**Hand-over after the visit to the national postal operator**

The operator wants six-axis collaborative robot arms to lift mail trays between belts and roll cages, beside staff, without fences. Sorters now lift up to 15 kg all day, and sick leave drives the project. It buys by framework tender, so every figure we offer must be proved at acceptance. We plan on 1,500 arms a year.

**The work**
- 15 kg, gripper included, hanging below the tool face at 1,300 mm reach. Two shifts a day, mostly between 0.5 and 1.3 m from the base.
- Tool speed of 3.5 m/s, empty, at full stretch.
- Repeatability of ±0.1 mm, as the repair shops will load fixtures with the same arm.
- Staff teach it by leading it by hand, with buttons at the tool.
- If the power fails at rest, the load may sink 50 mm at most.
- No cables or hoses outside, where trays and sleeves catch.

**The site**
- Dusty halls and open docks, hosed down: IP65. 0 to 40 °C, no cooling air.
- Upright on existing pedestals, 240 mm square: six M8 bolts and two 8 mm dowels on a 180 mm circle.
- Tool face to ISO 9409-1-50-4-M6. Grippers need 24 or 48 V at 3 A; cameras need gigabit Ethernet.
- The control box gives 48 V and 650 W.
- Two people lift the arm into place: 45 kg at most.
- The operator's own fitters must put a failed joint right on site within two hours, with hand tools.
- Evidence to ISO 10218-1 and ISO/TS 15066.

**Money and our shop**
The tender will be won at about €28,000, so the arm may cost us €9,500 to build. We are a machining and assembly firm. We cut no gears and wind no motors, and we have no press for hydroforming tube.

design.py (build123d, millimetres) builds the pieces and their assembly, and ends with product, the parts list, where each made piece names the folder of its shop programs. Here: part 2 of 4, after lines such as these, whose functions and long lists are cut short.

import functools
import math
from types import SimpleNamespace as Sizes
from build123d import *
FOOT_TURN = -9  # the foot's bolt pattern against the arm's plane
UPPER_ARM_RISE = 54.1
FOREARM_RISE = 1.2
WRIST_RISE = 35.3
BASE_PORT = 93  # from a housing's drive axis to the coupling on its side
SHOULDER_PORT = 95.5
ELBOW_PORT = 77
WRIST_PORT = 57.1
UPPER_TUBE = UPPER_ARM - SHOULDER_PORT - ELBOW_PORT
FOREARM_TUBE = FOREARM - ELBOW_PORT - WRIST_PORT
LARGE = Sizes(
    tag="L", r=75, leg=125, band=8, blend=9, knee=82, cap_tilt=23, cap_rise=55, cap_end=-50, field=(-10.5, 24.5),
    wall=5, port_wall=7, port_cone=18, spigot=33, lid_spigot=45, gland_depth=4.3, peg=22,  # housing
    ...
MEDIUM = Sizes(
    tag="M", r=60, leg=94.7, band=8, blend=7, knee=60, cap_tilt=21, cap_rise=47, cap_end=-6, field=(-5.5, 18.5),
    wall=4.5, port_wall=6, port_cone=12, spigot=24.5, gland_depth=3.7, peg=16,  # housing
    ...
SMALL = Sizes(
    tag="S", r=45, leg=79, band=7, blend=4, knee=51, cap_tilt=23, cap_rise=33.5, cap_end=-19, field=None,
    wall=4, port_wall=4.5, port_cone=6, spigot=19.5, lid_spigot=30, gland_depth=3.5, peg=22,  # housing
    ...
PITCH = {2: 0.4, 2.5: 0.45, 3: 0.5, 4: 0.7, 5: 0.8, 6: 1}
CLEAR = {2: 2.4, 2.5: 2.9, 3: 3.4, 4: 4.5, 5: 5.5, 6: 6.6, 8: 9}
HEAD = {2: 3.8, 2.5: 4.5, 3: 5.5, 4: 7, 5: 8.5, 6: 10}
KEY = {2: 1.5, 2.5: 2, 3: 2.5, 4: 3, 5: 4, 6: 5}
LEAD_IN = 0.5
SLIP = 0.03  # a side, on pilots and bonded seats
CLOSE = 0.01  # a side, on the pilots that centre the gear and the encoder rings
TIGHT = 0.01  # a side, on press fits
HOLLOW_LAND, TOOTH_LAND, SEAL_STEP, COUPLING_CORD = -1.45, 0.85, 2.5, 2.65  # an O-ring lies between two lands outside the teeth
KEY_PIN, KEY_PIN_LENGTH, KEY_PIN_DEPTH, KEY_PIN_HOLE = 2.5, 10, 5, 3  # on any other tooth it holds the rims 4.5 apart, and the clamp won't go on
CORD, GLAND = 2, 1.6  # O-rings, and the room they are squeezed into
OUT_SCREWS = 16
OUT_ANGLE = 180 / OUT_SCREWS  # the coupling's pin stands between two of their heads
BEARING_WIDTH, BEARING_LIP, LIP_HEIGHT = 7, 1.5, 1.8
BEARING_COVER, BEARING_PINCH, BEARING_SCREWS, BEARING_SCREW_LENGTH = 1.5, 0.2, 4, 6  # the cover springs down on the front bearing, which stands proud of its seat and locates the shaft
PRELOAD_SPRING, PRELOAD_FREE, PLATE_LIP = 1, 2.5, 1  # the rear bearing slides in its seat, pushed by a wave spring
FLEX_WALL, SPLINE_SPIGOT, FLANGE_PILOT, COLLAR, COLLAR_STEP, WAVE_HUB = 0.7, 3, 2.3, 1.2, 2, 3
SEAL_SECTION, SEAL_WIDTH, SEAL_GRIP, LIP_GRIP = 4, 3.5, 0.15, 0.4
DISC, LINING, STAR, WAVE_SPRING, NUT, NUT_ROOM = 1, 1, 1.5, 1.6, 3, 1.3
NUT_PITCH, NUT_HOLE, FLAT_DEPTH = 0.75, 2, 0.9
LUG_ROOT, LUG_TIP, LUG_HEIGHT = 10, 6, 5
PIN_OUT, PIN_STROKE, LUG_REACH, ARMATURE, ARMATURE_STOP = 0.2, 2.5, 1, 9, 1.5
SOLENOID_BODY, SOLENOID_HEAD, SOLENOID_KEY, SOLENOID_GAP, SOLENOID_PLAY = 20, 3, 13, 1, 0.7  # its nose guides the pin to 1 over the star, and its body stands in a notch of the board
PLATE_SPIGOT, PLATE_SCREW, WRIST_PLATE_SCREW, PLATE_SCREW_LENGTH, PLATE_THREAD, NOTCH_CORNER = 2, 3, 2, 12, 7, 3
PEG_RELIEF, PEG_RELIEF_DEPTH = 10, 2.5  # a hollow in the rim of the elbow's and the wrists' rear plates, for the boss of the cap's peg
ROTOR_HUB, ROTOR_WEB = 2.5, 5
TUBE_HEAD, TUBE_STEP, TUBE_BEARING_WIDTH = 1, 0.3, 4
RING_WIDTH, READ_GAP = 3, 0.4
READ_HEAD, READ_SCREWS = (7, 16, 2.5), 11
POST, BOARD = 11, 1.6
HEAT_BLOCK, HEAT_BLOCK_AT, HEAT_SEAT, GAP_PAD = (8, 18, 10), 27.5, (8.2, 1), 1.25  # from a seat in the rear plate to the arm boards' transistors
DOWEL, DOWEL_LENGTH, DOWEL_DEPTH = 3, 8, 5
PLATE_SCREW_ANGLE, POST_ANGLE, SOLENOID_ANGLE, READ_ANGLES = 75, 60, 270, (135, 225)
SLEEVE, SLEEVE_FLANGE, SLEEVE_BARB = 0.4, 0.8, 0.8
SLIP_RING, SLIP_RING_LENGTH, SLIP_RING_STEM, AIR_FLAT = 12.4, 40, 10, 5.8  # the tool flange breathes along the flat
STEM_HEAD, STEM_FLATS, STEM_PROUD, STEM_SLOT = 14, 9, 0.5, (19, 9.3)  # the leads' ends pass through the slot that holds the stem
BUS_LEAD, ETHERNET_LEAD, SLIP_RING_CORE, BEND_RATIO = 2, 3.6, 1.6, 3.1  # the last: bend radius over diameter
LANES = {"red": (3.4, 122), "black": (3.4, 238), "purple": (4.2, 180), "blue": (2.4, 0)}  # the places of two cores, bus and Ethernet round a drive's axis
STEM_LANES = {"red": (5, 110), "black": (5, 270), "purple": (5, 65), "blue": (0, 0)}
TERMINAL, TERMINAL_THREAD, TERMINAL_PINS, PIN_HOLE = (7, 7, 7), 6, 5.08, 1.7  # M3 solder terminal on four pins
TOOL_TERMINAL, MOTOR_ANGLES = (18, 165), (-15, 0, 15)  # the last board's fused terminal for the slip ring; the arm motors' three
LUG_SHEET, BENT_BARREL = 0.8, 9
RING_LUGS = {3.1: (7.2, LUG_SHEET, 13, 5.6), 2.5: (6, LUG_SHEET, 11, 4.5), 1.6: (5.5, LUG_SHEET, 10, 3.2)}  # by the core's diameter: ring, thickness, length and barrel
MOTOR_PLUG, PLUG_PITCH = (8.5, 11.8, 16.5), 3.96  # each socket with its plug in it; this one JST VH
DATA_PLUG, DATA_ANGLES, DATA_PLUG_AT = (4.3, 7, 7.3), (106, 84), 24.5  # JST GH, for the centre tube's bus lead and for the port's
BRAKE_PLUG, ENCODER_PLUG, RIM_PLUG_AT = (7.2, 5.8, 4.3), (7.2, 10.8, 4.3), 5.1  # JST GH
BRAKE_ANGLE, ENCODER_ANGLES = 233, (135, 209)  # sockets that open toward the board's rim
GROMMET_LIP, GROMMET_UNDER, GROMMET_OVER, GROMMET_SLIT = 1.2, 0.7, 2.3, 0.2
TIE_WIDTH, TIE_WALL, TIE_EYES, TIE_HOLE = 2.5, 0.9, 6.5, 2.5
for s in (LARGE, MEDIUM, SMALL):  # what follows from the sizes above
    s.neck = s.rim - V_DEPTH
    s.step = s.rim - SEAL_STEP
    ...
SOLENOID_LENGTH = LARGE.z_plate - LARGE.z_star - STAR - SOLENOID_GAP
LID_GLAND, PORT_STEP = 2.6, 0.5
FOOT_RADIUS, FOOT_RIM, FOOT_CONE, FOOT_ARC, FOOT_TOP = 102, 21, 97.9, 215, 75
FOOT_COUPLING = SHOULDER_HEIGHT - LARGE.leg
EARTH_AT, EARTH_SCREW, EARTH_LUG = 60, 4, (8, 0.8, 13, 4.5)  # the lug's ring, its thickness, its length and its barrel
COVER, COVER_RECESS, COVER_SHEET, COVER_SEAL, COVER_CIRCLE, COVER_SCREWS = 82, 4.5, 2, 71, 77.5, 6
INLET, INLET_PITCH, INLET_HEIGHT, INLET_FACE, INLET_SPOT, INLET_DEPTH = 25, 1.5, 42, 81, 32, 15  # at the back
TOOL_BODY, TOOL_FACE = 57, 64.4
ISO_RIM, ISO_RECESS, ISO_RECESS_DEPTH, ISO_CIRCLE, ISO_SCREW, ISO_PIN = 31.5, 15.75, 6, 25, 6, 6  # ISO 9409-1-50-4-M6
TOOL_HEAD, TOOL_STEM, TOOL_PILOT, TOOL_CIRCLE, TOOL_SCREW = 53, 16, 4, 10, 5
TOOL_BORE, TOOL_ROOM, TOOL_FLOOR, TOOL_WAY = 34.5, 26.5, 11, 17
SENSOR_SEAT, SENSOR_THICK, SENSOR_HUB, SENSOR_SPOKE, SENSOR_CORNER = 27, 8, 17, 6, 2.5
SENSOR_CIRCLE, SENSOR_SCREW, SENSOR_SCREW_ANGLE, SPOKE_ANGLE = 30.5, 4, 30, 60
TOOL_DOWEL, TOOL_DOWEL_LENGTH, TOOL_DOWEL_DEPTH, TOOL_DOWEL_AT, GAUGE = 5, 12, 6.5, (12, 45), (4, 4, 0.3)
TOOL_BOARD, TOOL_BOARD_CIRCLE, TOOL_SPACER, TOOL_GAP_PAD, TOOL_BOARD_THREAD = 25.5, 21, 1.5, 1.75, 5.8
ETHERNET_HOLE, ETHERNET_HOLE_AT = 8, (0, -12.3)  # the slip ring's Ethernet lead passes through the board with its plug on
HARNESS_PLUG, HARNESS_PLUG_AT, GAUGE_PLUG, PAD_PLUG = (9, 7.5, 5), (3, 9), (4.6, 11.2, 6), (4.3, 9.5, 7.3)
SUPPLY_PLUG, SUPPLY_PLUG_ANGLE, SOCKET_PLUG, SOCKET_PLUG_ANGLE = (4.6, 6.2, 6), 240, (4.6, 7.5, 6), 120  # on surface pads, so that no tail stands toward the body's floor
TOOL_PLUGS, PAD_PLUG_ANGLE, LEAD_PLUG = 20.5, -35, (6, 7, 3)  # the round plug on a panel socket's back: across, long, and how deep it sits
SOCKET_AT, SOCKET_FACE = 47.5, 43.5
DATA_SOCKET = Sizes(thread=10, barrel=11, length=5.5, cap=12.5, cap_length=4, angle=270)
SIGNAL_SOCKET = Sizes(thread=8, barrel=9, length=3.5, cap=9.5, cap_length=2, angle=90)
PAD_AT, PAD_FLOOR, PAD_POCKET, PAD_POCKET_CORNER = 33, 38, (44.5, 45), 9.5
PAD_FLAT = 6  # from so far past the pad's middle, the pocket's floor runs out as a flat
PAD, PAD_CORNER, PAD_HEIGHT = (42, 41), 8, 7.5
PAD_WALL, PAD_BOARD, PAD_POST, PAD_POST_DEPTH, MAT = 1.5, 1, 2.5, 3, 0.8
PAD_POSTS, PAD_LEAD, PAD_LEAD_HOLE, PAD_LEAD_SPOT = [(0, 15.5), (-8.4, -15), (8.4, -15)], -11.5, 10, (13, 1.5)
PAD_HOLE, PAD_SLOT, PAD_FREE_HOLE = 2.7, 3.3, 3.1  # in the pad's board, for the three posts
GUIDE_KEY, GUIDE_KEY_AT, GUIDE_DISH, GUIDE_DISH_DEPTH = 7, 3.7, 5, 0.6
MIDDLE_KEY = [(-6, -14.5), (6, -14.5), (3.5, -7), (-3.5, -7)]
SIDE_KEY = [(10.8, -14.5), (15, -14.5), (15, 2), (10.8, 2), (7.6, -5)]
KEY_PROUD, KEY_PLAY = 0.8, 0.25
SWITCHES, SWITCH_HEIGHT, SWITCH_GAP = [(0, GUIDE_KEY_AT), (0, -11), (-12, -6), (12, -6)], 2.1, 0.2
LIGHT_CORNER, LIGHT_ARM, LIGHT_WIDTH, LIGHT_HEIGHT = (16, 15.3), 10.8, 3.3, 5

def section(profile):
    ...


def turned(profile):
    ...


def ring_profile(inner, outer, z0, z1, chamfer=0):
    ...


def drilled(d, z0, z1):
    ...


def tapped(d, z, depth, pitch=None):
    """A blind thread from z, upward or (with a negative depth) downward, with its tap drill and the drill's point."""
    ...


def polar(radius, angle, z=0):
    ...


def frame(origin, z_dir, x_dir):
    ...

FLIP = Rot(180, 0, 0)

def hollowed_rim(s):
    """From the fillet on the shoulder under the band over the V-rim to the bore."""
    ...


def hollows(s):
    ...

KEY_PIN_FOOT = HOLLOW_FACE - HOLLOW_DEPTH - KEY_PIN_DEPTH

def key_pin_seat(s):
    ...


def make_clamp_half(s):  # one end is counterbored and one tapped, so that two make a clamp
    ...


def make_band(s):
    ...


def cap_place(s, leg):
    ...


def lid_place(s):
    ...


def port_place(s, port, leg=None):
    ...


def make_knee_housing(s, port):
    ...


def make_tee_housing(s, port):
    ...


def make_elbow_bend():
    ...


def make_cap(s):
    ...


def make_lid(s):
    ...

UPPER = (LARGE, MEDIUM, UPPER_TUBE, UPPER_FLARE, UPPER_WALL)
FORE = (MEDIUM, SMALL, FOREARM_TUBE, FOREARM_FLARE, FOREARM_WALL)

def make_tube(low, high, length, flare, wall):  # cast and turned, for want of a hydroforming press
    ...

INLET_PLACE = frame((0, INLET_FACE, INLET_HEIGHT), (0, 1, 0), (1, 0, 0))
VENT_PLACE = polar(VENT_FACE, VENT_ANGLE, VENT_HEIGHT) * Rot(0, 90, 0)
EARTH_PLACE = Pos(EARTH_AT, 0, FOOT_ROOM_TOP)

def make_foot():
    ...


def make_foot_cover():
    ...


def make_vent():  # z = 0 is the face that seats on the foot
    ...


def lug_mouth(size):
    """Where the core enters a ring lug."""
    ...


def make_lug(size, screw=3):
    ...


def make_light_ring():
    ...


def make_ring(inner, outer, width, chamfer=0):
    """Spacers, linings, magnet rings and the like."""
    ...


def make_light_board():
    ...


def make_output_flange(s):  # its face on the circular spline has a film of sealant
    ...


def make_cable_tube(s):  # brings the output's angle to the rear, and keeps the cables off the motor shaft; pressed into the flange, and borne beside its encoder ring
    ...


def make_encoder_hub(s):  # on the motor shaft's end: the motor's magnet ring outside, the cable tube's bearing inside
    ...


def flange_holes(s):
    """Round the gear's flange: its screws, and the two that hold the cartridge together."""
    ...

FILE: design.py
def motor_shaft_profile(s):
    journal, front, collar, rear = s.shaft + TIGHT / 2, s.z_wave + 2, s.z_collar - 2, s.z_tube_bearing - 0.3
    pressed, rotor, end, step, shoulder = s.hub_seat + TIGHT, s.rotor_seat - SLIP, s.shaft_end + 1.5 * TIGHT, s.z_wave_hub + 0.3, s.z_front_bearing + BEARING_WIDTH
    return [(s.shaft_bore, front, 0.3), (pressed, front, 0.4), (pressed, step), (journal, step + 1), (journal, shoulder), (rotor, shoulder, 0.4),
            (rotor, collar), (s.disc, collar, 0.3), (s.disc, s.z_collar, 0.3), (s.brake_seat, s.z_collar), (s.brake_seat, s.z_bearing, LEAD_IN),
            (journal, s.z_bearing), (journal, s.z_hub), (end, s.z_hub), (end, rear, 0.3), (s.shaft_bore, rear, 0.3)]


def make_motor_shaft(s):  # the wave generator's seat is knurled and filled with retaining compound, and two flats drive the brake's discs
    with BuildPart() as part:
        revolve(section(motor_shaft_profile(s)), Axis.Z)
        with BuildSketch(Plane.XY.offset(s.z_collar)), PolarLocations(s.flat, 2):
            Rectangle(2 * FLAT_DEPTH, s.brake_seat, align=(Align.MIN, Align.CENTER))
        extrude(amount=s.z_bearing - s.z_collar, mode=Mode.SUBTRACT)
    return part.part


def star_outline(s):
    """A lug of the brake star, and the radius of the hollow that the pin drops into."""
    tip = s.pin_circle + LUG_REACH
    root = tip - LUG_HEIGHT
    return [(math.sqrt(r ** 2 - (width / 2) ** 2), width / 2) for r, width in ((root, -LUG_ROOT), (tip, -LUG_TIP), (tip, LUG_TIP), (root, LUG_ROOT))], root


# At full speed a hollow passes the pin in 3.7, 2.8 and 3 ms. In that time the spring throws the pin 2.7, 1.5 and 2 mm from a lug's top: the star's whole thickness, so it catches the next lug.
def make_brake_star(s):
    lug, root = star_outline(s)
    with BuildPart() as part:
        with BuildSketch():
            Circle(root)
            with PolarLocations(0, s.lugs):
                Polygon(*lug, align=None)
            Circle(s.brake_seat + 0.15, mode=Mode.SUBTRACT)
        extrude(amount=STAR)
    return part.part


def disc_bore(s):
    """Its radius, and half the distance between its flats."""
    return s.brake_seat + 0.15, s.flat + 0.1


def make_brake_disc(s):
    radius, flat = disc_bore(s)
    with BuildPart() as part:
        with BuildSketch():
            Circle(s.disc)
            with BuildSketch(mode=Mode.SUBTRACT):
                Circle(radius)
                Rectangle(2 * flat, 2 * s.disc, mode=Mode.INTERSECT)
        extrude(amount=DISC)
    return part.part


def brake_nut_profile(s):
    return ring_profile(s.brake_seat, s.disc + 1, 0, NUT, 0.3)


def nut_circle(s):
    return (s.brake_seat + s.disc + 1) / 2


# The brakes slip at 4.3, 2 and 0.7 Nm: the gears' peak over the ratio, and 1.6 times what the loaded arm turns back. The nuts are drawn as set for a friction of 0.35.
# For linings of 0.3 to 0.45 they go 0.25 forward or 0.35 back at most, and the sheets' tolerances add 0.35; they have 0.7 and 1.3. The springs are soft, so that wear changes little.
def make_brake_nut(s):  # sets the slip torque
    with BuildPart() as part:
        revolve(section(brake_nut_profile(s)), Axis.Z)
        with PolarLocations(nut_circle(s), 2):
            add(drilled(NUT_HOLE, 0, NUT), mode=Mode.SUBTRACT)
    return part.part


def rear_plate_profile(s):
    face, seat, bore = s.z_bearing + PLATE_SPIGOT, s.z_hub + PRELOAD_SPRING, s.bearing + TIGHT / 2
    return [(bore, s.z_bearing, LEAD_IN), (s.stator, s.z_bearing, 0.4), (s.stator, face), (s.frame, face, 0.3), (s.frame, s.z_plate, 0.3), (s.lip, s.z_plate, 0.3), (s.lip, seat), (bore, seat)]


def read_screws(s):
    return [polar(s.read_circle, angle) * Pos(0, side * READ_SCREWS / 2, 0) for angle in READ_ANGLES for side in (-1, 1)]


def notch_floor(s):
    return s.lead_exit - s.lead / 2 - (1 if s is SMALL else 4)


def peg_relief_at(s):
    return PEG_RELIEF_DEPTH - s.frame - PEG_RELIEF


def make_rear_plate(s):
    with BuildPart() as part:
        revolve(section(rear_plate_profile(s)), Axis.Z)
        with PolarLocations(s.plate_circle, 3, PLATE_SCREW_ANGLE):
            add(drilled(CLEAR[s.plate_screw], s.z_bearing, s.z_plate), mode=Mode.SUBTRACT)
        with PolarLocations(s.post_circle, 3, POST_ANGLE):
            add(drilled(3, s.z_bearing, s.z_plate), mode=Mode.SUBTRACT)
        with Locations(*read_screws(s)):
            add(tapped(2, s.z_plate, -4.5), mode=Mode.SUBTRACT)
        with Locations(polar(s.pin_circle, SOLENOID_ANGLE)):
            add(drilled(s.lock.thread, s.z_bearing, s.z_plate), mode=Mode.SUBTRACT)
        with BuildSketch(Plane.XY.offset(s.z_bearing)), Locations((notch_floor(s), 0)):  # the motor's wires are laid in from the side, with their lugs or plug on
            RectangleRounded(s.frame, s.notch, NOTCH_CORNER, align=(Align.MIN, Align.CENTER))
        extrude(amount=s.z_plate - s.z_bearing, mode=Mode.SUBTRACT)
        if s is not SMALL:
            with BuildSketch(Plane.XY.offset(s.z_plate)), Locations((HEAT_BLOCK_AT, 0)):
                SlotCenterToCenter(HEAT_BLOCK[1], HEAT_SEAT[0], rotation=90)
            extrude(amount=-HEAT_SEAT[1], mode=Mode.SUBTRACT)
        if s is not LARGE:
            with Locations((peg_relief_at(s), 0)):
                add(drilled(2 * PEG_RELIEF, s.z_bearing, s.z_plate), mode=Mode.SUBTRACT)
    return part.part


def board_hole(s):
    return (LARGE if s.board == LARGE.board else s).tube_bore + 1.5


def supply_terminals(s):
    """Plus and minus, on the board; X points along the lead to the port."""
    return [Pos(s.terminal[0], side * s.terminal[1], 0) * Rot(0, 0, -side * s.port_heading) for side in (1, -1)]


def motor_terminals(s):
    return [] if s is SMALL else [polar(s.lead_circle, angle) for angle in MOTOR_ANGLES]


def terminals(s, end=False):
    return supply_terminals(s) + motor_terminals(s) + [polar(*TOOL_TERMINAL)] * end


def tie_places(s):
    return [place * Pos(s.tie_at, 0, 0) for place in supply_terminals(s)]


def make_drive_board(s, end=False):
    """end: the last joint's, which holds the slip ring's stem."""
    width = s.lock.body + 2 * SOLENOID_PLAY
    with BuildPart() as part:
        with BuildSketch():
            Circle(s.board)
            if end:
                SlotOverall(*STEM_SLOT, rotation=90, mode=Mode.SUBTRACT)
            else:
                Circle(board_hole(s), mode=Mode.SUBTRACT)
            with Locations(polar(s.pin_circle + width / 2, SOLENOID_ANGLE)):
                SlotCenterToCenter(width, width, mode=Mode.SUBTRACT)
            with PolarLocations(s.post_circle, 3, POST_ANGLE):
                Circle(1.6, mode=Mode.SUBTRACT)
            with Locations(*tie_places(s)):
                Circle(TIE_HOLE / 2, mode=Mode.SUBTRACT)
            with Locations(*terminals(s, end)), GridLocations(TERMINAL_PINS, TERMINAL_PINS, 2, 2):
                Circle(PIN_HOLE / 2, mode=Mode.SUBTRACT)
            if s is SMALL:
                with Locations((s.lead_circle, 0)), GridLocations(0, PLUG_PITCH, 1, 3):
                    Circle(PIN_HOLE / 2, mode=Mode.SUBTRACT)
        extrude(amount=BOARD)
    return part.part


def make_block(size):
    with BuildPart() as part:
        Box(*size, align=(Align.CENTER, Align.CENTER, Align.MIN))
    return part.part


def make_heat_block():
    return make_block(HEAT_BLOCK)


# ---------------------------------------------------------------- drive cartridge, bought pieces
def make_flexspline(s):
    inner, outer, plate, rim = s.wave + 0.05, s.wave + FLEX_WALL, s.z_hat + 1, s.collar - CLOSE
    with BuildPart() as part:
        revolve(section([(inner, s.z_wave), (outer, s.z_wave), (outer, plate), (s.race + 1, plate), (s.race + 1, s.z_hat), (rim, s.z_hat, 0.3), (rim, s.z_frame, 0.3),
                         (s.race + 1, s.z_frame), (s.race + 1, plate + FLEX_WALL), (inner, plate + FLEX_WALL)]), Axis.Z)
        with Locations(*flange_holes(s)):
            add(drilled(CLEAR[s.screw], s.z_hat, s.z_frame), mode=Mode.SUBTRACT)
    return part.part

def make_circular_spline(s):  # its spigot centres it in the main bearing, and its counterbore centres the output flange
    teeth, spigot, top, floor = s.wave + FLEX_WALL + 0.1, s.spline_spigot - CLOSE, s.z_race + SPLINE_SPIGOT, s.z_pilot + 0.3
    with BuildPart() as part:
        revolve(section([(s.pilot, s.z_spline, 0.3), (s.spline, s.z_spline, 0.4), (s.spline, s.z_race, 0.4), (spigot, s.z_race), (spigot, top, 0.4), (teeth, top, 0.3), (teeth, floor), (s.pilot, floor)]), Axis.Z)
        with PolarLocations(s.out_circle, OUT_SCREWS, OUT_ANGLE):
            add(drilled(CLEAR[s.screw], s.z_spline, s.z_race), mode=Mode.SUBTRACT)
    return part.part


def make_wave_generator(s):  # the inner seal runs on its hard, ground nose
    z0, z1, hub, tip, floor = s.z_wave, s.z_race + SPLINE_SPIGOT, s.hub_seat + 3, s.z_nose_seal + 0.5, s.z_wave + 1.7
    with BuildPart() as part:
        revolve(section([(s.shaft_bore, tip), (s.nose, tip, 0.4), (s.nose, z0), (s.wave, z0, 0.3), (s.wave, z1, 0.3), (s.wave - 6, z1), (s.wave - 6, z1 - 1), (hub, z1 - 1),
                         (hub, s.z_wave_hub, 0.3), (s.hub_seat, s.z_wave_hub, 0.2), (s.hub_seat, floor), (s.shaft_bore, floor)]), Axis.Z)
    return part.part


def raceway(s, gap):
    middle, depth = (s.z_race + s.z_hat) / 2, 2
    return [(s.race + gap, s.z_race), (s.race + gap, middle - depth), (s.race + gap + depth, middle), (s.race + gap, middle + depth), (s.race + gap, s.z_hat)]


def out_thread(s):
    return s.z_web + s.out_length - s.z_race + 2 * PITCH[s.screw]


def make_main_inner_ring(s):
    bore, floor = s.wave + FLEX_WALL + 0.8, s.z_race + SPLINE_SPIGOT + 0.3
    with BuildPart() as part:
        revolve(section([(s.spline_spigot, s.z_race, 0.3), *raceway(s, -0.02), (bore, s.z_hat), (bore, floor), (s.spline_spigot, floor)]), Axis.Z)
        with PolarLocations(s.out_circle, OUT_SCREWS, OUT_ANGLE):
            add(drilled(s.screw, s.z_race, s.z_race + out_thread(s)), mode=Mode.SUBTRACT)
    return part.part


def make_main_outer_ring(s):  # its front collar centres the seal ring, and its rear collar the flexspline and the motor frame
    front, rear = s.z_race - COLLAR_STEP, s.z_frame + COLLAR_STEP
    with BuildPart() as part:
        revolve(section([(s.collar, s.z_race), (s.collar, front, 0.3), (s.gear, front, 0.3), (s.gear, rear, 0.3), (s.collar, rear, 0.3), (s.collar, s.z_hat), *reversed(raceway(s, 0.02))]), Axis.Z)
        with Locations(*flange_holes(s)):
            add(drilled(CLEAR[s.screw], s.z_race, s.z_hat), mode=Mode.SUBTRACT)
    return part.part


def make_lip_seal(shaft, bore, width=SEAL_WIDTH):
    with BuildPart() as part:
        revolve(section([(shaft + 0.5, 0), (bore + SEAL_GRIP, 0), (bore + SEAL_GRIP, width, 0.4), (bore - 1, width), (bore - 1, 1),
                         (shaft + 1.2, 1), (shaft + 0.9, 2.6), (shaft - LIP_GRIP, 2)]), Axis.Z)
    return part.part


def make_o_ring(bore, cord=CORD):
    with BuildPart() as part:
        Torus(bore + cord / 2, cord / 2)
    return part.part


def make_stator(s):
    z0, z1 = s.z_stator, s.z_brake
    with BuildPart() as part:
        revolve(section([(s.air_gap + 1.5, z0), (s.stator, z0, LEAD_IN), (s.stator, z1, LEAD_IN), (s.air_gap + 1.5, z1), (s.air_gap, z1 - s.end_turns), (s.air_gap, z0 + s.end_turns)]), Axis.Z)
    return part.part


def rotor_length(s):
    return s.z_collar - 2 - s.z_stator - s.end_turns


def make_rotor(s):  # a web joins the hub to the rim of yoke and magnets
    outer, length = s.air_gap - 0.5, rotor_length(s)
    with BuildPart() as part:
        revolve(section(ring_profile(s.rotor_seat, outer, 0, length, 0.4)), Axis.Z)
        for z0, z1 in ((0, (length - ROTOR_WEB) / 2), ((length + ROTOR_WEB) / 2, length)):
            revolve(section(ring_profile(s.rotor_seat + ROTOR_HUB, outer - s.rotor_rim, z0, z1)), Axis.Z, mode=Mode.SUBTRACT)
    return part.part


def ball_track(radius):
    return [(radius, BEARING_WIDTH / 2 - 1.3), (radius, BEARING_WIDTH / 2 + 1.3, 0, 1.6)]


def make_inner_ring(s):
    land, w = s.shaft + 1.9, BEARING_WIDTH
    with BuildPart() as part:
        revolve(section([(s.shaft, 0, 0.3), (land, 0, 0.3), *ball_track(land), (land, w, 0.3), (s.shaft, w, 0.3)]), Axis.Z)
    return part.part


def make_outer_ring(s):  # in one with its balls and seals
    inner, land, w = s.shaft + 1.95, s.bearing - 1.9, BEARING_WIDTH
    with BuildPart() as part:
        revolve(section([(s.bearing, 0, 0.4), (land, 0), (land, 0.3), (inner, 0.3), *ball_track(inner), (inner, w - 0.3), (land, w - 0.3), (land, w), (s.bearing, w, 0.4)]), Axis.Z)
    return part.part


def make_tube_inner_ring(s):
    return make_ring(s.tube, s.tube + 0.9, TUBE_BEARING_WIDTH, 0.2)


def make_tube_outer_ring(s):
    inner, land, w = s.tube + 0.95, s.tube_bearing - 1, TUBE_BEARING_WIDTH
    with BuildPart() as part:
        revolve(section([(inner, 0.2), (land, 0.2), (land, 0), (s.tube_bearing, 0, 0.2), (s.tube_bearing, w, 0.2), (land, w), (land, w - 0.2), (inner, w - 0.2)]), Axis.Z)
    return part.part


def make_solenoid(lock):  # z = 0 is the face that seats on the rear plate
    with BuildPart() as part:
        add([drilled(lock.body, 0, SOLENOID_BODY), drilled(lock.thread, -SOLENOID_LENGTH, 0)])
        with BuildSketch(Plane.XY.offset(SOLENOID_BODY)):
            RegularPolygon(SOLENOID_KEY / 2, 6, major_radius=False)
        extrude(amount=SOLENOID_HEAD)
        add([drilled(lock.pin + 0.06, -SOLENOID_LENGTH, ARMATURE_STOP), drilled(lock.armature + 0.06, ARMATURE_STOP, ARMATURE_STOP + PIN_STROKE + ARMATURE)], mode=Mode.SUBTRACT)
    return part.part


def make_brake_pin(lock):
    tip, stop, pin, armature = -SOLENOID_LENGTH - PIN_OUT, ARMATURE_STOP + PIN_STROKE, lock.pin / 2, lock.armature / 2
    with BuildPart() as part:
        revolve(section([(0, tip), (pin, tip, 0.3), (pin, stop), (armature, stop), (armature, stop + ARMATURE), (0, stop + ARMATURE)]), Axis.Z)
    return part.part


def make_cable_sleeve(s):  # lines the tube, and ends short of the grommet, where the air passes
    bore, outer, front, barb = s.tube_bore - SLEEVE, s.tube_bore - 0.02, s.z_web - TUBE_HEAD, s.z_tube_end + 0.05
    with BuildPart() as part:
        revolve(section([(bore, front - SLEEVE_FLANGE, 0.4), (s.tube_seat, front - SLEEVE_FLANGE), (s.tube_seat, front), (outer, front), (outer, barb),
                         (s.tube_bore + 0.3, barb), (outer, barb + SLEEVE_BARB), (bore, barb + SLEEVE_BARB, 0.2)]), Axis.Z)
    return part.part


def make_slip_ring_case():  # z = 0 is the face that seats on the cable tube's end
    r, stem = SLIP_RING / 2, SLIP_RING_STEM / 2 + 0.05
    with BuildPart() as part:
        revolve(section([(0, -SLIP_RING_LENGTH), (r, -SLIP_RING_LENGTH, LEAD_IN), (r, 0), (r + 1, 0), (r + 1, 0.8), (stem, 0.8), (stem, -2), (stem + 0.5, -2), (stem + 0.5, -4), (0, -4)]), Axis.Z)
        split(bisect_by=Plane.YZ.offset(AIR_FLAT), keep=Keep.BOTTOM)
    return part.part


STEM_TOP = SMALL.z_top + STEM_PROUD - SMALL.z_tube_end


def make_slip_ring_stem():  # its middle takes the Ethernet's plug
    r, head, neck = SLIP_RING_STEM / 2, STEM_HEAD / 2, 1.1
    with BuildPart() as part:
        revolve(section([(0, -3.95), (r + 0.5, -3.95), (r + 0.5, -2.05), (r, -2.05), (r, neck), (head, neck), (head, STEM_TOP, 0.3), (0, STEM_TOP)]), Axis.Z)
        with BuildSketch(Plane.XY.offset(neck)), PolarLocations(STEM_FLATS / 2, 2):
            Rectangle(head, 2 * head, align=(Align.MIN, Align.CENTER))
        extrude(amount=STEM_TOP, mode=Mode.SUBTRACT)
        add(drilled(LEAD_PLUG[0], STEM_TOP - LEAD_PLUG[2], STEM_TOP), mode=Mode.SUBTRACT)
    return part.part


def make_terminal():
    with BuildPart() as part:
        Box(*TERMINAL, align=(Align.CENTER, Align.CENTER, Align.MIN))
        add(drilled(3, TERMINAL[2] - TERMINAL_THREAD, TERMINAL[2]), mode=Mode.SUBTRACT)
        with GridLocations(TERMINAL_PINS, TERMINAL_PINS, 2, 2):
            add(drilled(PIN_HOLE - 0.2, -BOARD - 1, 0))
    return part.part


def motor_lug_mouth(s):
    """From its terminal's top; the barrel hangs beside the board's rim."""
    return Pos(s.board - s.lead_circle + 0.7 + RING_LUGS[s.core][3] / 2, 0, LUG_SHEET - BENT_BARREL)


def make_motor_lug(s):
    (ring, thick, _, barrel), (reach, _, mouth) = RING_LUGS[s.core], motor_lug_mouth(s).position
    with BuildPart() as part:
        with BuildSketch():
            Circle(ring / 2)
            Rectangle(reach, barrel - 1, align=(Align.MIN, Align.CENTER))
            Circle(CLEAR[3] / 2, mode=Mode.SUBTRACT)
        extrude(amount=thick)
        with Locations((reach, 0)):
            add(drilled(barrel, mouth, thick))
    return part.part


def lead_sizes(core):
    return {"red": core, "black": core, "purple": BUS_LEAD, "blue": ETHERNET_LEAD}


def make_grommet(s):  # slit to each hole, and drawn as the board squeezes it on the leads
    hole, lip, low, high = board_hole(s), board_hole(s) + GROMMET_LIP, -GROMMET_UNDER, BOARD + GROMMET_OVER
    with BuildPart() as part:
        revolve(section([(0, low), (lip, low, 0.4), (lip, 0), (hole, 0), (hole, BOARD), (lip, BOARD), (lip, high, 0.8), (0, high)]), Axis.Z)
        with BuildSketch(Plane.XY.offset(low)):
            for colour, size in lead_sizes(s.core).items():
                with Locations(polar(*LANES[colour])):
                    Circle(size / 2)
                    Rectangle(lip, GROMMET_SLIT, align=(Align.MIN, Align.CENTER))
        extrude(amount=high - low, mode=Mode.SUBTRACT)
    return part.part


def tie_eye(core):
    """The height over the board of a core that leaves for the port."""
    return TERMINAL[2] + LUG_SHEET - lug_mouth(RING_LUGS[core]).position.Z


def make_tie(core, lead):  # drawn tight round a core and the lead over it
    eyes, peg = [(tie_eye(core), core), (tie_eye(core) + TIE_EYES, lead)], TIE_HOLE / 2 - 0.05
    with BuildPart() as part:
        with BuildSketch(Plane.YZ):
            Rectangle(2 * TIE_WALL, eyes[1][0], align=(Align.CENTER, Align.MIN))
            for grow, mode in ((TIE_WALL, Mode.ADD), (0, Mode.SUBTRACT)):
                for z, size in eyes:
                    with Locations((0, z)):
                        Circle(size / 2 + grow, mode=mode)
        extrude(amount=TIE_WIDTH / 2, both=True)
        revolve(section([(0, -BOARD - 1.5), (peg - 0.3, -BOARD - 1.5), (peg + 0.35, -BOARD), (peg, -BOARD), (peg, 0), (TIE_HOLE - 0.5, 0), (TIE_HOLE - 0.5, 1), (0, 1)]), Axis.Z)
    return part.part


def make_read_head(height):
    with BuildPart() as part:
        Box(*READ_HEAD, align=(Align.CENTER, Align.CENTER, Align.MIN))
        Box(READ_HEAD[0], 6, height, align=(Align.CENTER, Align.CENTER, Align.MIN))
        with GridLocations(0, READ_SCREWS, 1, 2):
            add(drilled(CLEAR[2], 0, height), mode=Mode.SUBTRACT)
    return part.part


def make_post():
    with BuildPart() as part:
        with BuildSketch():
            RegularPolygon(2.5, 6, major_radius=False)
        extrude(amount=POST)
        add(drilled(3, -6, 0))
        add(drilled(3, POST - 6, POST), mode=Mode.SUBTRACT)
    return part.part


def make_plug(size):
    """A socket with its keyed plug in it."""
    depth, width, height = size
    with BuildPart() as part:
        Box(depth, width, height, align=(Align.CENTER, Align.CENTER, Align.MIN))
        chamfer(part.edges().filter_by(Axis.Z).group_by(Axis.X)[-1], depth / 4)
    return part.part


def make_screw(d, length, head=None):
    across, height, key = head or (HEAD[d], d, KEY[d])
    with BuildPart() as part:
        revolve(section([(0, -length), (d / 2, -length, 0.12 * d), (d / 2, 0), (across / 2, 0), (across / 2, height, 0.6 * height if head else 0.1 * d), (0, height)]), Axis.Z)
        with BuildSketch(Plane.XY.offset(height)):
            RegularPolygon(key / 2, 6, major_radius=False)
        extrude(amount=-0.55 * height, mode=Mode.SUBTRACT)
    return part.part


def make_button_screw(length):
    return make_screw(3, length, (5.7, 1.65, 2))


def make_dowel(d=DOWEL, length=DOWEL_LENGTH):
    return make_ring(0, d / 2, length, 0.3)


# ---------------------------------------------------------------- tool flange; it lies under z = 0, with the pad toward +X
TOOL_DOWEL_PLACE = polar(*TOOL_DOWEL_AT, -SENSOR_SEAT - SENSOR_THICK)
PAD_PLACE = frame((PAD_FLOOR, 0, -PAD_AT), (1, 0, 0), (0, -1, 0))


def socket_place(socket):
    return polar(SOCKET_FACE, socket.angle, -SOCKET_AT) * Rot(0, 90, 0)


def tool_body_profile():
    s = SMALL
    return [(TOOL_BORE, -TOOL_BODY, LEAD_IN), (s.r, -TOOL_BODY, 1.2), (s.r, -s.band, 0.3), *hollowed_rim(s), (s.bore, -3), (TOOL_WAY, -3, LEAD_IN), (TOOL_WAY, -TOOL_FLOOR, LEAD_IN),
            (TOOL_ROOM, -TOOL_FLOOR), (TOOL_ROOM, -SENSOR_SEAT, LEAD_IN), (TOOL_BORE, -SENSOR_SEAT)]


def make_tool_body():
    with BuildPart() as part:
        revolve(section(tool_body_profile()), Axis.Z)
        add([*hollows(SMALL), key_pin_seat(SMALL)], mode=Mode.SUBTRACT)
        with BuildSketch(Plane(PAD_PLACE)):
            RectangleRounded(*PAD_POCKET, PAD_POCKET_CORNER)
            with Locations((0, PAD_FLAT)):
                Rectangle(2 * SMALL.r, SMALL.r, align=(Align.CENTER, Align.MIN))
        extrude(amount=SMALL.r, mode=Mode.SUBTRACT)
        with Locations(*[PAD_PLACE * Pos(x, y, 0) for x, y in PAD_POSTS]):
            add(drilled(PAD_POST + 0.1, -5, 0), mode=Mode.SUBTRACT)
        with Locations(PAD_PLACE * Pos(0, PAD_LEAD, 0)):
            add([drilled(PAD_LEAD_HOLE, TOOL_ROOM - PAD_FLOOR - 2, 0), drilled(PAD_LEAD_SPOT[0], -PAD_LEAD_SPOT[1], 0)], mode=Mode.SUBTRACT)
        for socket in (DATA_SOCKET, SIGNAL_SOCKET):
            with Locations(socket_place(socket)):
                add([drilled(socket.thread, -12, 0), drilled(socket.barrel + 1, 0, 5)], mode=Mode.SUBTRACT)
        with PolarLocations(SENSOR_CIRCLE, 6, SENSOR_SCREW_ANGLE):
            add(tapped(SENSOR_SCREW, -SENSOR_SEAT, 9.5), mode=Mode.SUBTRACT)
        with PolarLocations(TOOL_BOARD_CIRCLE, 2, 90):
            add(tapped(2.5, -TOOL_FLOOR, TOOL_BOARD_THREAD), mode=Mode.SUBTRACT)
    return part.part


def sensor_profile():
    return [(TOOL_PILOT + SLIP, 0, 0.4), (TOOL_BORE - SLIP, 0, LEAD_IN), (TOOL_BORE - SLIP, SENSOR_THICK, LEAD_IN), (TOOL_PILOT + SLIP, SENSOR_THICK, 0.4)]


def sensor_windows():
    with BuildSketch() as sketch:
        Circle(TOOL_ROOM)
        Circle(SENSOR_HUB, mode=Mode.SUBTRACT)
        with PolarLocations(TOOL_ROOM, 3, SPOKE_ANGLE):
            Rectangle(TOOL_ROOM, SENSOR_SPOKE, mode=Mode.SUBTRACT)
        fillet(sketch.vertices(), SENSOR_CORNER)
    return sketch.sketch


# Each spoke has a shear bridge on its side, for the push and the two tilting moments, and one on its back, for the side forces and the torque.
def make_force_sensor():  # a hub on three gauged spokes
    with BuildPart() as part:
        revolve(section(sensor_profile()), Axis.Z)
        extrude(sensor_windows(), SENSOR_THICK, dir=(0, 0, 1), mode=Mode.SUBTRACT)
        with PolarLocations(SENSOR_CIRCLE, 6, SENSOR_SCREW_ANGLE):
            add(drilled(CLEAR[SENSOR_SCREW], 0, SENSOR_THICK), mode=Mode.SUBTRACT)
        with PolarLocations(TOOL_CIRCLE, 4):
            add(drilled(TOOL_SCREW, 0, SENSOR_THICK), mode=Mode.SUBTRACT)
        with Locations(polar(*TOOL_DOWEL_AT)):
            add(drilled(TOOL_DOWEL + 2 * TIGHT, 0, SENSOR_THICK), mode=Mode.SUBTRACT)
    return part.part


def tool_plate_profile():
    hub, floor = -SENSOR_SEAT - SENSOR_THICK, ISO_RECESS_DEPTH - TOOL_FACE
    return [(0, floor), (ISO_RECESS, floor), (ISO_RECESS, -TOOL_FACE, LEAD_IN), (ISO_RIM, -TOOL_FACE, 0.8), (ISO_RIM, -TOOL_HEAD, LEAD_IN), (TOOL_STEM, -TOOL_HEAD),
            (TOOL_STEM, hub, LEAD_IN), (TOOL_PILOT, hub), (TOOL_PILOT, hub + 3, LEAD_IN), (0, hub + 3)]


def make_tool_plate():
    with BuildPart() as part:
        revolve(section(tool_plate_profile()), Axis.Z)
        with PolarLocations(ISO_CIRCLE, 4, 45):
            add(tapped(ISO_SCREW, -TOOL_FACE, 7.5), mode=Mode.SUBTRACT)
        with Locations(polar(ISO_CIRCLE, 0)):
            add(drilled(ISO_PIN, -TOOL_FACE, 7 - TOOL_FACE), mode=Mode.SUBTRACT)
        with PolarLocations(TOOL_CIRCLE, 4):
            add([drilled(CLEAR[TOOL_SCREW], -TOOL_HEAD, -SENSOR_SEAT), drilled(HEAD[TOOL_SCREW] + 0.5, -TOOL_FACE, -TOOL_HEAD)], mode=Mode.SUBTRACT)
        with Locations(TOOL_DOWEL_PLACE):
            add(drilled(TOOL_DOWEL, -TOOL_DOWEL_DEPTH, 0), mode=Mode.SUBTRACT)
    return part.part


def make_tool_board():
    with BuildPart() as part:
        with BuildSketch():
            Circle(TOOL_BOARD)
            with PolarLocations(TOOL_BOARD_CIRCLE, 2, 90):
                Circle(1.35, mode=Mode.SUBTRACT)
            with Locations((ETHERNET_HOLE_AT[0], -ETHERNET_HOLE_AT[1])):
                Circle(ETHERNET_HOLE / 2, mode=Mode.SUBTRACT)
        extrude(amount=BOARD)
    return part.part


def make_tool_gap_pad():  # leads the tool board's heat to the body; the board's screws squeeze it to the spacers' height
    with BuildPart() as part:
        with BuildSketch():
            Circle(TOOL_BOARD)
            Circle(TOOL_WAY + LEAD_IN, mode=Mode.SUBTRACT)
            with PolarLocations(TOOL_BOARD_CIRCLE, 2, 90):
                Circle(3.1, mode=Mode.SUBTRACT)
        extrude(amount=TOOL_GAP_PAD)
    return part.part


def make_socket(thread, depth, barrel, length, plugged=True):
    """plugged: its back takes a round plug."""
    with BuildPart() as part:
        revolve(section([(0, -depth), (thread / 2, -depth, 0.3), (thread / 2, 0), (barrel / 2, 0), (barrel / 2, length, 0.3), (barrel / 2 - 1.5, length), (barrel / 2 - 1.5, length - 3), (0, length - 3)]), Axis.Z)
        if plugged:
            add(drilled(LEAD_PLUG[0], -depth, LEAD_PLUG[2] - depth), mode=Mode.SUBTRACT)
    return part.part


def make_lead_plug():
    return make_ring(0, LEAD_PLUG[0] / 2 + TIGHT, LEAD_PLUG[1], 0.3)


def make_dust_cap(socket):
    plug = socket.barrel / 2 - 1.5 + SEAL_GRIP
    with BuildPart() as part:
        revolve(section([(0, -2.5), (plug, -2.5, 0.3), (plug, 0), (socket.cap / 2, 0, 0.3), (socket.cap / 2, socket.cap_length, 0.8), (0, socket.cap_length)]), Axis.Z)
    return part.part


def key_outlines(grow=0.0):
    with BuildSketch() as sketch:
        for outline in (MIDDLE_KEY, SIDE_KEY, [(-x, y) for x, y in reversed(SIDE_KEY)]):
            Polygon(*outline, align=None)
        fillet(sketch.vertices(), 1)
        with Locations((0, GUIDE_KEY_AT)):
            Circle(GUIDE_KEY)
        if grow:
            offset(amount=grow)
    return sketch.sketch


def light_outline(grow=0.0):
    arm, w = LIGHT_ARM, LIGHT_WIDTH
    with BuildSketch() as sketch:
        Polygon((0, 0), (-arm, 0), (-arm, -w), (-w, -w), (-w, -arm), (0, -arm), align=None)
        fillet(sketch.vertices(), 1.2)
        if grow:
            offset(amount=grow)
    return sketch.sketch


LIGHT_PLACES = [Pos(*LIGHT_CORNER), Pos(-LIGHT_CORNER[0], LIGHT_CORNER[1]) * Rot(0, 0, 90)]


def pad_room():
    with BuildPart() as room:
        with BuildSketch():
            RectangleRounded(PAD[0] - 2 * PAD_WALL, PAD[1] - 2 * PAD_WALL, PAD_CORNER - PAD_WALL)
        extrude(amount=PAD_HEIGHT - PAD_WALL, taper=1.5)
    return room.part


def pad_skin():
    with BuildPart() as skin:
        with BuildSketch():
            RectangleRounded(*PAD, PAD_CORNER)
        extrude(amount=PAD_HEIGHT, taper=1.5)
        fillet(skin.edges().group_by(Axis.Z)[-1], 1.2)
    return skin.part


def make_pad_shell():
    with BuildPart() as part:
        add(pad_skin())
        add(pad_room(), mode=Mode.SUBTRACT)
        with BuildSketch():
            add(key_outlines(KEY_PLAY))
            with Locations(*LIGHT_PLACES):
                add(light_outline())
        extrude(amount=PAD_HEIGHT, mode=Mode.SUBTRACT)
        with Locations(*PAD_POSTS):  # they carry mat and board, and locate the pad in the tool body
            add(turned([(0, -PAD_POST_DEPTH), (PAD_POST / 2, -PAD_POST_DEPTH, 0.3), (PAD_POST / 2, 0), (PAD_POST / 2 + 0.1, PAD_HEIGHT - PAD_WALL), (0, PAD_HEIGHT - PAD_WALL)]))
    return part.part


def make_key_mat():
    web = PAD_HEIGHT - PAD_WALL - MAT
    with BuildPart() as part:
        with BuildSketch(Plane.XY.offset(web)):
            with Locations((0, -7)):
                RectangleRounded(34, 21.6, 4)
            with Locations((0, GUIDE_KEY_AT)):
                Circle(GUIDE_KEY + 1.5)
            with Locations(*PAD_POSTS[1:]):
                Circle(PAD_POST / 2 + 0.06, mode=Mode.SUBTRACT)
        extrude(amount=MAT)
        with BuildSketch(Plane.XY.offset(web + MAT)):
            add(key_outlines())
        extrude(amount=PAD_WALL + KEY_PROUD)
        fillet(part.edges().group_by(Axis.Z)[-1], 0.5)
        ball = (GUIDE_DISH ** 2 + GUIDE_DISH_DEPTH ** 2) / (2 * GUIDE_DISH_DEPTH)
        with Locations((0, GUIDE_KEY_AT, PAD_HEIGHT + KEY_PROUD)):
            add(turned([(0, -GUIDE_DISH_DEPTH), (GUIDE_DISH, 0, 0, -ball), (GUIDE_DISH, 1), (0, 1)]), mode=Mode.SUBTRACT)
        with Locations(*SWITCHES):
            add(drilled(2.5, PAD_BOARD + SWITCH_HEIGHT + SWITCH_GAP, web))
    return part.part


def make_pad_light():
    with BuildPart() as part:
        extrude(light_outline(-0.08), PAD_WALL + 0.2, dir=(0, 0, 1))
        extrude(light_outline(0.5), LIGHT_HEIGHT - PAD_WALL - 2, dir=(0, 0, -1))
    return part.part


def make_pad_board():  # one post locates it, one in a slot keeps it from turning, and the third stands free
    locating, slotted, free = (Vector(post) for post in PAD_POSTS)
    with BuildPart() as part:
        with BuildSketch():
            RectangleRounded(PAD[0] - 4, PAD[1] - 4, PAD_CORNER - 2)
            with Locations(locating):
                Circle(PAD_HOLE / 2, mode=Mode.SUBTRACT)
            with Locations(frame(slotted, (0, 0, 1), locating - slotted)):
                SlotOverall(PAD_SLOT, PAD_HOLE, mode=Mode.SUBTRACT)
            with Locations(free):
                Circle(PAD_FREE_HOLE / 2, mode=Mode.SUBTRACT)
        extrude(amount=PAD_BOARD)
    return part.part


# ---------------------------------------------------------------- where things stand
def heading(degrees):
    return Vector(math.cos(math.radians(degrees)), 0, math.sin(math.radians(degrees)))


BACK = Vector(0, 1, 0)
UPPER_WAY, FORE_WAY, WRIST_WAY, TOOL_WAY_OUT = heading(UPPER_ARM_RISE), heading(180 - FOREARM_RISE), heading(180 - WRIST_RISE), heading(270 - WRIST_RISE)


def after_port(place, s, port, leg, way):
    """A housing whose port meets the coupling at place, with its drive's axis pointing along way."""
    out = Plane(place).z_dir * -1
    return frame(place.position + out * port - way * leg, way, -out)


FOOT = Rot(0, 0, FOOT_TURN)
BASE = frame((0, 0, FOOT_COUPLING), (0, 0, 1), -BACK)
BASE_SIDE = BASE * port_place(LARGE, BASE_PORT)
SHOULDER = frame(BASE_SIDE.position, -BACK, UPPER_WAY)
UPPER_START = SHOULDER * port_place(LARGE, SHOULDER_PORT)
UPPER_END = UPPER_START * Pos(0, 0, UPPER_TUBE) * FLIP
BEND = after_port(UPPER_END, MEDIUM, ELBOW_PORT, ELBOW_PORT, -BACK)
ELBOW = frame(BEND.position, BACK, FORE_WAY)
FORE_START = ELBOW * port_place(MEDIUM, ELBOW_PORT)
FORE_END = FORE_START * Pos(0, 0, FOREARM_TUBE) * FLIP
WRIST_1 = after_port(FORE_END, SMALL, WRIST_PORT, SMALL.leg, BACK)
WRIST_2 = after_port(WRIST_1, SMALL, WRIST_PORT, SMALL.leg, -WRIST_WAY)
WRIST_3 = after_port(WRIST_2, SMALL, WRIST_PORT, SMALL.leg, -TOOL_WAY_OUT)
TOOL = frame(WRIST_3.position, -TOOL_WAY_OUT, -BACK)
BODIES = ["foot", "base", "upper arm", "forearm", "wrist 1", "wrist 2", "tool"]

DRIVES = [Sizes(name=name, s=size, place=place, body=BODIES[inside], out=out, out_body=BODIES[driven], angle=angle) for name, size, place, inside, out, driven, angle in [
    ("base", LARGE, BASE, 1, FOOT * Pos(0, 0, FOOT_COUPLING), 0, -FOOT_TURN),
    ("shoulder", LARGE, SHOULDER, 2, BASE_SIDE, 1, UPPER_ARM_RISE - 180),
    ("elbow", MEDIUM, ELBOW, 3, BEND * FLIP, 2, UPPER_ARM_RISE + FOREARM_RISE - 180),
    ("wrist 1", SMALL, WRIST_1, 3, WRIST_2 * port_place(SMALL, WRIST_PORT), 4, WRIST_RISE - FOREARM_RISE - 90),
    ("wrist 2", SMALL, WRIST_2, 4, WRIST_3 * port_place(SMALL, WRIST_PORT), 5, -90),
    ("wrist 3", SMALL, WRIST_3, 5, TOOL, 6, 0)]]
COUPLINGS = [Sizes(s=size, place=place, body=BODIES[body]) for size, place, body in [
    (LARGE, DRIVES[0].out, 0), (LARGE, DRIVES[1].out, 1), (LARGE, UPPER_START, 2), (MEDIUM, UPPER_END, 2), (MEDIUM, DRIVES[2].out, 2),
    (MEDIUM, FORE_START, 3), (SMALL, FORE_END, 3), (SMALL, DRIVES[3].out, 4), (SMALL, DRIVES[4].out, 5), (SMALL, TOOL, 6)]]

OPENINGS = [Sizes(s=size, place=place, body=BODIES[body], cover=cover, housing=name) for size, place, body, cover, name in [
    (LARGE, BASE * lid_place(LARGE), 1, "Base lid-1", "Base housing-1"),
    (LARGE, SHOULDER * cap_place(LARGE, LARGE.leg), 2, "Shoulder cap-1", "Shoulder housing-1"),
    (MEDIUM, BEND * cap_place(MEDIUM, ELBOW_PORT), 2, "Elbow cap-1", "Elbow bend-1"),
    (MEDIUM, ELBOW * cap_place(MEDIUM, MEDIUM.leg), 3, "Elbow cap-2", "Elbow housing-1"),
    (SMALL, WRIST_1 * cap_place(SMALL, SMALL.leg), 3, "Wrist cap-1", "Wrist housing-1"),
    (SMALL, WRIST_2 * cap_place(SMALL, SMALL.leg), 4, "Wrist cap-2", "Wrist housing-2"),
    (SMALL, WRIST_3 * lid_place(SMALL), 5, "Wrist lid-1", "End housing-1")]]


def up(*heights):
    return [Pos(0, 0, z) for z in heights]


def circle(radius, count, z, start=0, turn=Location()):
    return [polar(radius, start + k * 360 / count, z) * turn for k in range(count)]


def seats(s):
    """The places of a drive's pieces, in the frame of its housing or its output."""
    top, rim, on_board = s.z_top, s.board - RIM_PLUG_AT, Pos(0, 0, s.z_top)
    return Sizes(
        own=up(0), rotor=up(s.z_stator + s.end_turns), bearings=up(s.z_front_bearing, s.z_bearing), seal=up(s.z_seal), o_ring=up(s.z_mouth - GLAND / 2),
        spacer=up(s.z_wave_hub), cover=up(s.z_front_bearing - BEARING_COVER), cover_screws=circle(s.cover_circle, BEARING_SCREWS, s.z_front_bearing - BEARING_COVER, 0, FLIP), preload=up(s.z_hub),
        nose_seal=up(s.z_nose_seal), tube_bearing=up(s.z_tube_bearing), tube_end=up(s.z_tube_end),
        discs=up(s.z_collar, s.z_spring - DISC), linings=up(s.z_star - LINING, s.z_star + STAR), star=[polar(0, SOLENOID_ANGLE + 180 / s.lugs, s.z_star)], spring=up(s.z_spring), nut=up(s.z_nut),
        motor_ring=up(s.z_motor_ring), output_ring=up(s.z_output_ring), board=up(s.z_board),
        gear_screws=circle(s.gear_circle, s.screws, s.z_gear_screw, 0, FLIP), hold_screws=circle(s.gear_circle, 2, s.z_hold_screw, s.hold_angle, FLIP),
        out_screws=circle(s.out_circle, OUT_SCREWS, s.z_web, OUT_ANGLE, FLIP), dowel=[polar(s.gear_circle, s.dowel_angle, s.z_shoulder + DOWEL_DEPTH - DOWEL_LENGTH)],
        plate_screws=circle(s.plate_circle, 3, s.z_plate, PLATE_SCREW_ANGLE), solenoid=[polar(s.pin_circle, SOLENOID_ANGLE, s.z_plate)],
        heat_block=[Pos(HEAT_BLOCK_AT, 0, s.z_plate - HEAT_SEAT[1])], gap_pad=[Pos(HEAT_BLOCK_AT, 0, s.z_plate - HEAT_SEAT[1] + HEAT_BLOCK[2])],
        motor_head=[polar(s.read_circle, READ_ANGLES[0], s.z_plate)], output_head=[polar(s.read_circle, READ_ANGLES[1], s.z_plate)],
        head_screws=[Pos(0, 0, s.z_plate + READ_HEAD[2]) * p for p in read_screws(s)],
        posts=circle(s.post_circle, 3, s.z_plate, POST_ANGLE), board_screws=circle(s.post_circle, 3, top, POST_ANGLE),
        data_plugs=[polar(DATA_PLUG_AT, a, top) for a in DATA_ANGLES], ties=[on_board * p for p in tie_places(s)],
        motor_plug=[Pos(s.lead_circle, 0, top)], motor_lugs=[Pos(0, 0, top + TERMINAL[2]) * p for p in motor_terminals(s)], stem_plug=up(s.z_tube_end + STEM_TOP - LEAD_PLUG[2]),
        brake_plug=[polar(rim, BRAKE_ANGLE, top)], encoder_plugs=[polar(rim, a, top) for a in ENCODER_ANGLES],
        lands=up((HOLLOW_LAND + TOOTH_LAND) / 2), halves=circle(0, 2, 0), clamp_screws=circle(s.clamp_at, 2, 0, 0, Pos(0, s.clamp_seat, 0) * Rot(-90, 0, 0)),
        key_pin=[Pos(s.key_pin, 0, KEY_PIN_FOOT)], cap_gland=up(CORD / 2 - s.gland_depth), lid_gland=up(CORD / 2 - LID_GLAND))


for d in DRIVES:  # the cores that come through its centre, and those that go through its port
    d.last = d is DRIVES[-1]
    d.centre_core, d.port_core = SLIP_RING_CORE if d.last else d.s.core, LARGE.core if d is DRIVES[0] else MEDIUM.core
    d.lanes = STEM_LANES if d.last else LANES


def terminal_seats(d):
    return [Pos(0, 0, d.s.z_top) * p for p in terminals(d.s, d.last)]


def port_lugs(d):
    """Plus and minus. They lie under the centre's lugs, with their barrels down."""
    return [seat * Pos(0, 0, TERMINAL[2] + LUG_SHEET) * Rot(0, 180, 0) for seat in terminal_seats(d)[:2]]


def centre_lugs(d):
    """Plus and minus, each turned to where its core comes up. The slip ring's plus has a terminal of its own."""
    plus, minus, *others = [seat.position + Vector(0, 0, TERMINAL[2]) for seat in terminal_seats(d)]
    stacked = Vector(0, 0, LUG_SHEET)
    spots = {"red": others[-1] if d.last else plus + stacked, "black": minus + stacked}
    ways = {colour: spot - polar(*d.lanes[colour], spot.Z).position for colour, spot in spots.items()}
    return [frame(spot, (0, 0, 1), ways[colour]) for colour, spot in spots.items()]


def supply_lugs(d):
    return [(d.port_core, p) for p in port_lugs(d)] + [(d.centre_core, p) for p in centre_lugs(d)]


def terminal_screws(d):
    lugs = [1 if d.last else 2, 2, 1, 1, 1]
    return [seat * Pos(0, 0, TERMINAL[2] + count * LUG_SHEET) for seat, count in zip(terminal_seats(d), lugs)]


TOOL_BOARD_PLACE = Pos(0, 0, -TOOL_FLOOR - TOOL_SPACER) * FLIP
TOOL_TOP = -TOOL_FLOOR - TOOL_SPACER - BOARD
GAUGE_CIRCLE = (SENSOR_HUB + TOOL_ROOM) / 2
BACK_GAUGES = circle(GAUGE_CIRCLE, 3, -SENSOR_SEAT, SPOKE_ANGLE)
SIDE_GAUGES = [p * Pos(0, SENSOR_SPOKE / 2, -SENSOR_THICK / 2) * Rot(-90, 0, 0) for p in BACK_GAUGES]
HARNESS_PLUG_PLACE = Pos(*HARNESS_PLUG_AT, -TOOL_FLOOR - TOOL_SPACER)
GAUGE_PLUG_PLACE = Pos(0, 0, TOOL_TOP) * FLIP
PAD_PLUG_PLACE = polar(TOOL_PLUGS, PAD_PLUG_ANGLE, TOOL_TOP) * FLIP
SUPPLY_PLUG_PLACE, SOCKET_PLUG_PLACE = (polar(TOOL_PLUGS, angle, TOOL_TOP) * FLIP for angle in (SUPPLY_PLUG_ANGLE, SOCKET_PLUG_ANGLE))
SOCKET_DEPTH = 9
LEAD_PLUGS = [socket_place(socket) * Pos(0, 0, LEAD_PLUG[2] - SOCKET_DEPTH) * FLIP for socket in (DATA_SOCKET, SIGNAL_SOCKET)]

if __name__ == "__main__":
    L, M, S = LARGE, MEDIUM, SMALL

    def at(where, seat, shape, *sizes, part=slice(None)):
        """Copies of a piece in every drive, coupling, cap or lid of those sizes, or in a part of them."""
        items = {"coupling": COUPLINGS, "cap": OPENINGS[1:-1], "lid": [OPENINGS[0], OPENINGS[-1]]}.get(where, DRIVES)[part]
        return [(i.out if where == "output" else i.place) * p * shape for i in items if not sizes or any(i.s is size for size in sizes) for p in getattr(seats(i.s), seat)]

    def on(place, places, shape):
        return [place * p * shape for p in places]

    def lugs_for(core):
        lug = make_lug(RING_LUGS[core])
        return [d.place * p * lug for d in DRIVES for size, p in supply_lugs(d) if size == core]

    def ties_for(core, side):
        tie = make_tie(core, (BUS_LEAD, ETHERNET_LEAD)[side])
        return [d.place * seats(d.s).ties[side] * tie for d in DRIVES if d.port_core == core]

    terminal, terminal_screw = make_terminal(), make_button_screw(6)
    wrist_housing, elbow_cap, wrist_cap = make_knee_housing(S, WRIST_PORT), make_cap(M), make_cap(S)
    cover_at, LAST, NOT_LAST = COVER_RECESS - COVER_SHEET, slice(-1, None), slice(-1)
    assembly = Compound(children=[
        FOOT * make_foot(),  # Foot-1
        FOOT * Pos(0, 0, COVER_RECESS + GLAND / 2) * make_o_ring(COVER_SEAL),  # Foot O-ring-1
        FOOT * EARTH_PLACE * FLIP * make_lug(EARTH_LUG, EARTH_SCREW),  # Earth lug-1
        FOOT * EARTH_PLACE * FLIP * Pos(0, 0, EARTH_LUG[1]) * make_screw(EARTH_SCREW, 8),  # Earth screw-1
        FOOT * Pos(0, 0, cover_at) * make_foot_cover(),  # Foot cover-1
        *on(FOOT, circle(COVER_CIRCLE, COVER_SCREWS, cover_at, 0, FLIP), make_button_screw(8)),  # Cover screw
        FOOT * INLET_PLACE * make_socket(INLET, INLET_DEPTH, INLET_SPOT - 2, 24, False),  # Base socket-1
        FOOT * VENT_PLACE * make_vent(),  # Vent-1
        FOOT * Pos(0, 0, FOOT_TOP) * make_light_board(),  # Light board-1
        FOOT * Pos(0, 0, FOOT_TOP) * make_light_ring(),  # Light ring-1
        BASE * make_tee_housing(L, BASE_PORT),  # Base housing-1
        SHOULDER * make_knee_housing(L, SHOULDER_PORT),  # Shoulder housing-1
        UPPER_START * make_tube(*UPPER),  # Upper tube-1
        BEND * make_elbow_bend(),  # Elbow bend-1
        ELBOW * make_knee_housing(M, ELBOW_PORT),  # Elbow housing-1
        FORE_START * make_tube(*FORE),  # Forearm tube-1
        *[place * wrist_housing for place in (WRIST_1, WRIST_2)],  # Wrist housing
        WRIST_3 * make_tee_housing(S, WRIST_PORT),  # End housing-1
        OPENINGS[0].place * make_lid(L),  # Base lid-1
        OPENINGS[1].place * make_cap(L),  # Shoulder cap-1
        *[o.place * elbow_cap for o in OPENINGS[2:4]],  # Elbow cap
        *[o.place * wrist_cap for o in OPENINGS[4:6]],  # Wrist cap
        OPENINGS[6].place * make_lid(S),  # Wrist lid-1
        *at("coupling", "halves", make_clamp_half(L), L),  # Clamp half L
        *at("coupling", "halves", make_clamp_half(M), M),  # Clamp half M
        *at("coupling", "halves", make_clamp_half(S), S),  # Clamp half S
        *at("coupling", "clamp_screws", make_screw(L.clamp_screw, L.clamp_length), L),  # Clamp screw L
        *at("coupling", "clamp_screws", make_screw(M.clamp_screw, M.clamp_length), M),  # Clamp screw M
        *at("coupling", "clamp_screws", make_screw(S.clamp_screw, S.clamp_length), S),  # Clamp screw S
        *at("coupling", "own", make_band(L), L),  # Band L
        *at("coupling", "own", make_band(M), M),  # Band M
        *at("coupling", "own", make_band(S), S),  # Band S
        *at("coupling", "lands", make_o_ring(L.step, COUPLING_CORD), L),  # Coupling O-ring L
        *at("coupling", "lands", make_o_ring(M.step, COUPLING_CORD), M),  # Coupling O-ring M
        *at("coupling", "lands", make_o_ring(S.step, COUPLING_CORD), S),  # Coupling O-ring S
        *at("coupling", "key_pin", make_dowel(KEY_PIN, KEY_PIN_LENGTH)),  # Coupling pin
        *at("cap", "cap_gland", make_o_ring(L.spigot), L),  # Cap O-ring L
        *at("cap", "cap_gland", make_o_ring(M.spigot), M),  # Cap O-ring M
        *at("cap", "cap_gland", make_o_ring(S.spigot), S),  # Cap O-ring S
        *at("lid", "lid_gland", make_o_ring(L.lid_spigot), L),  # Lid O-ring L
        *at("lid", "lid_gland", make_o_ring(S.lid_spigot), S),  # Lid O-ring S
        *at("drive", "o_ring", make_o_ring(L.gear), L),  # Housing O-ring L
        *at("drive", "o_ring", make_o_ring(M.gear), M),  # Housing O-ring M
        *at("drive", "o_ring", make_o_ring(S.gear), S),  # Housing O-ring S
        *at("output", "own", make_output_flange(L), L),  # Output flange L
        *at("output", "own", make_output_flange(M), M),  # Output flange M
        *at("output", "own", make_output_flange(S), S),  # Output flange S
        *at("output", "own", make_cable_tube(L), L),  # Cable tube L
        *at("output", "own", make_cable_tube(M), M),  # Cable tube M
        *at("output", "own", make_cable_tube(S), S),  # Cable tube S
        *at("output", "nose_seal", make_lip_seal(L.nose, L.nose_seal, L.nose_width), L),  # Inner seal L
        *at("output", "nose_seal", make_lip_seal(M.nose, M.nose_seal, M.nose_width), M),  # Inner seal M
        *at("output", "nose_seal", make_lip_seal(S.nose, S.nose_seal, S.nose_width), S),  # Inner seal S
        *at("output", "tube_bearing", make_tube_inner_ring(L), L),  # Tube bearing inner ring L
        *at("output", "tube_bearing", make_tube_inner_ring(M), M),  # Tube bearing inner ring M
        *at("output", "tube_bearing", make_tube_inner_ring(S), S),  # Tube bearing inner ring S
        *at("drive", "tube_bearing", make_tube_outer_ring(L), L),  # Tube bearing outer ring L
        *at("drive", "tube_bearing", make_tube_outer_ring(M), M),  # Tube bearing outer ring M
        *at("drive", "tube_bearing", make_tube_outer_ring(S), S),  # Tube bearing outer ring S
        *at("drive", "own", make_encoder_hub(L), L),  # Encoder hub L
        *at("drive", "own", make_encoder_hub(M), M),  # Encoder hub M
        *at("drive", "own", make_encoder_hub(S), S),  # Encoder hub S
        *at("output", "out_screws", make_screw(L.screw, L.out_length), L),  # Output screw L
        *at("output", "out_screws", make_screw(M.screw, M.out_length), M),  # Output screw M
        *at("output", "out_screws", make_screw(S.screw, S.out_length), S),  # Output screw S
        *at("output", "own", make_circular_spline(L), L),  # Circular spline L
        *at("output", "own", make_circular_spline(M), M),  # Circular spline M
        *at("output", "own", make_circular_spline(S), S),  # Circular spline S
        *at("output", "own", make_main_inner_ring(L), L),  # Main inner ring L
        *at("output", "own", make_main_inner_ring(M), M),  # Main inner ring M
        *at("output", "own", make_main_inner_ring(S), S),  # Main inner ring S
        *at("output", "output_ring", make_ring(L.tube_end, L.ring, RING_WIDTH, 0.2), L),  # Output encoder ring L
        *at("output", "output_ring", make_ring(M.tube_end, M.ring, RING_WIDTH, 0.2), M),  # Output encoder ring M
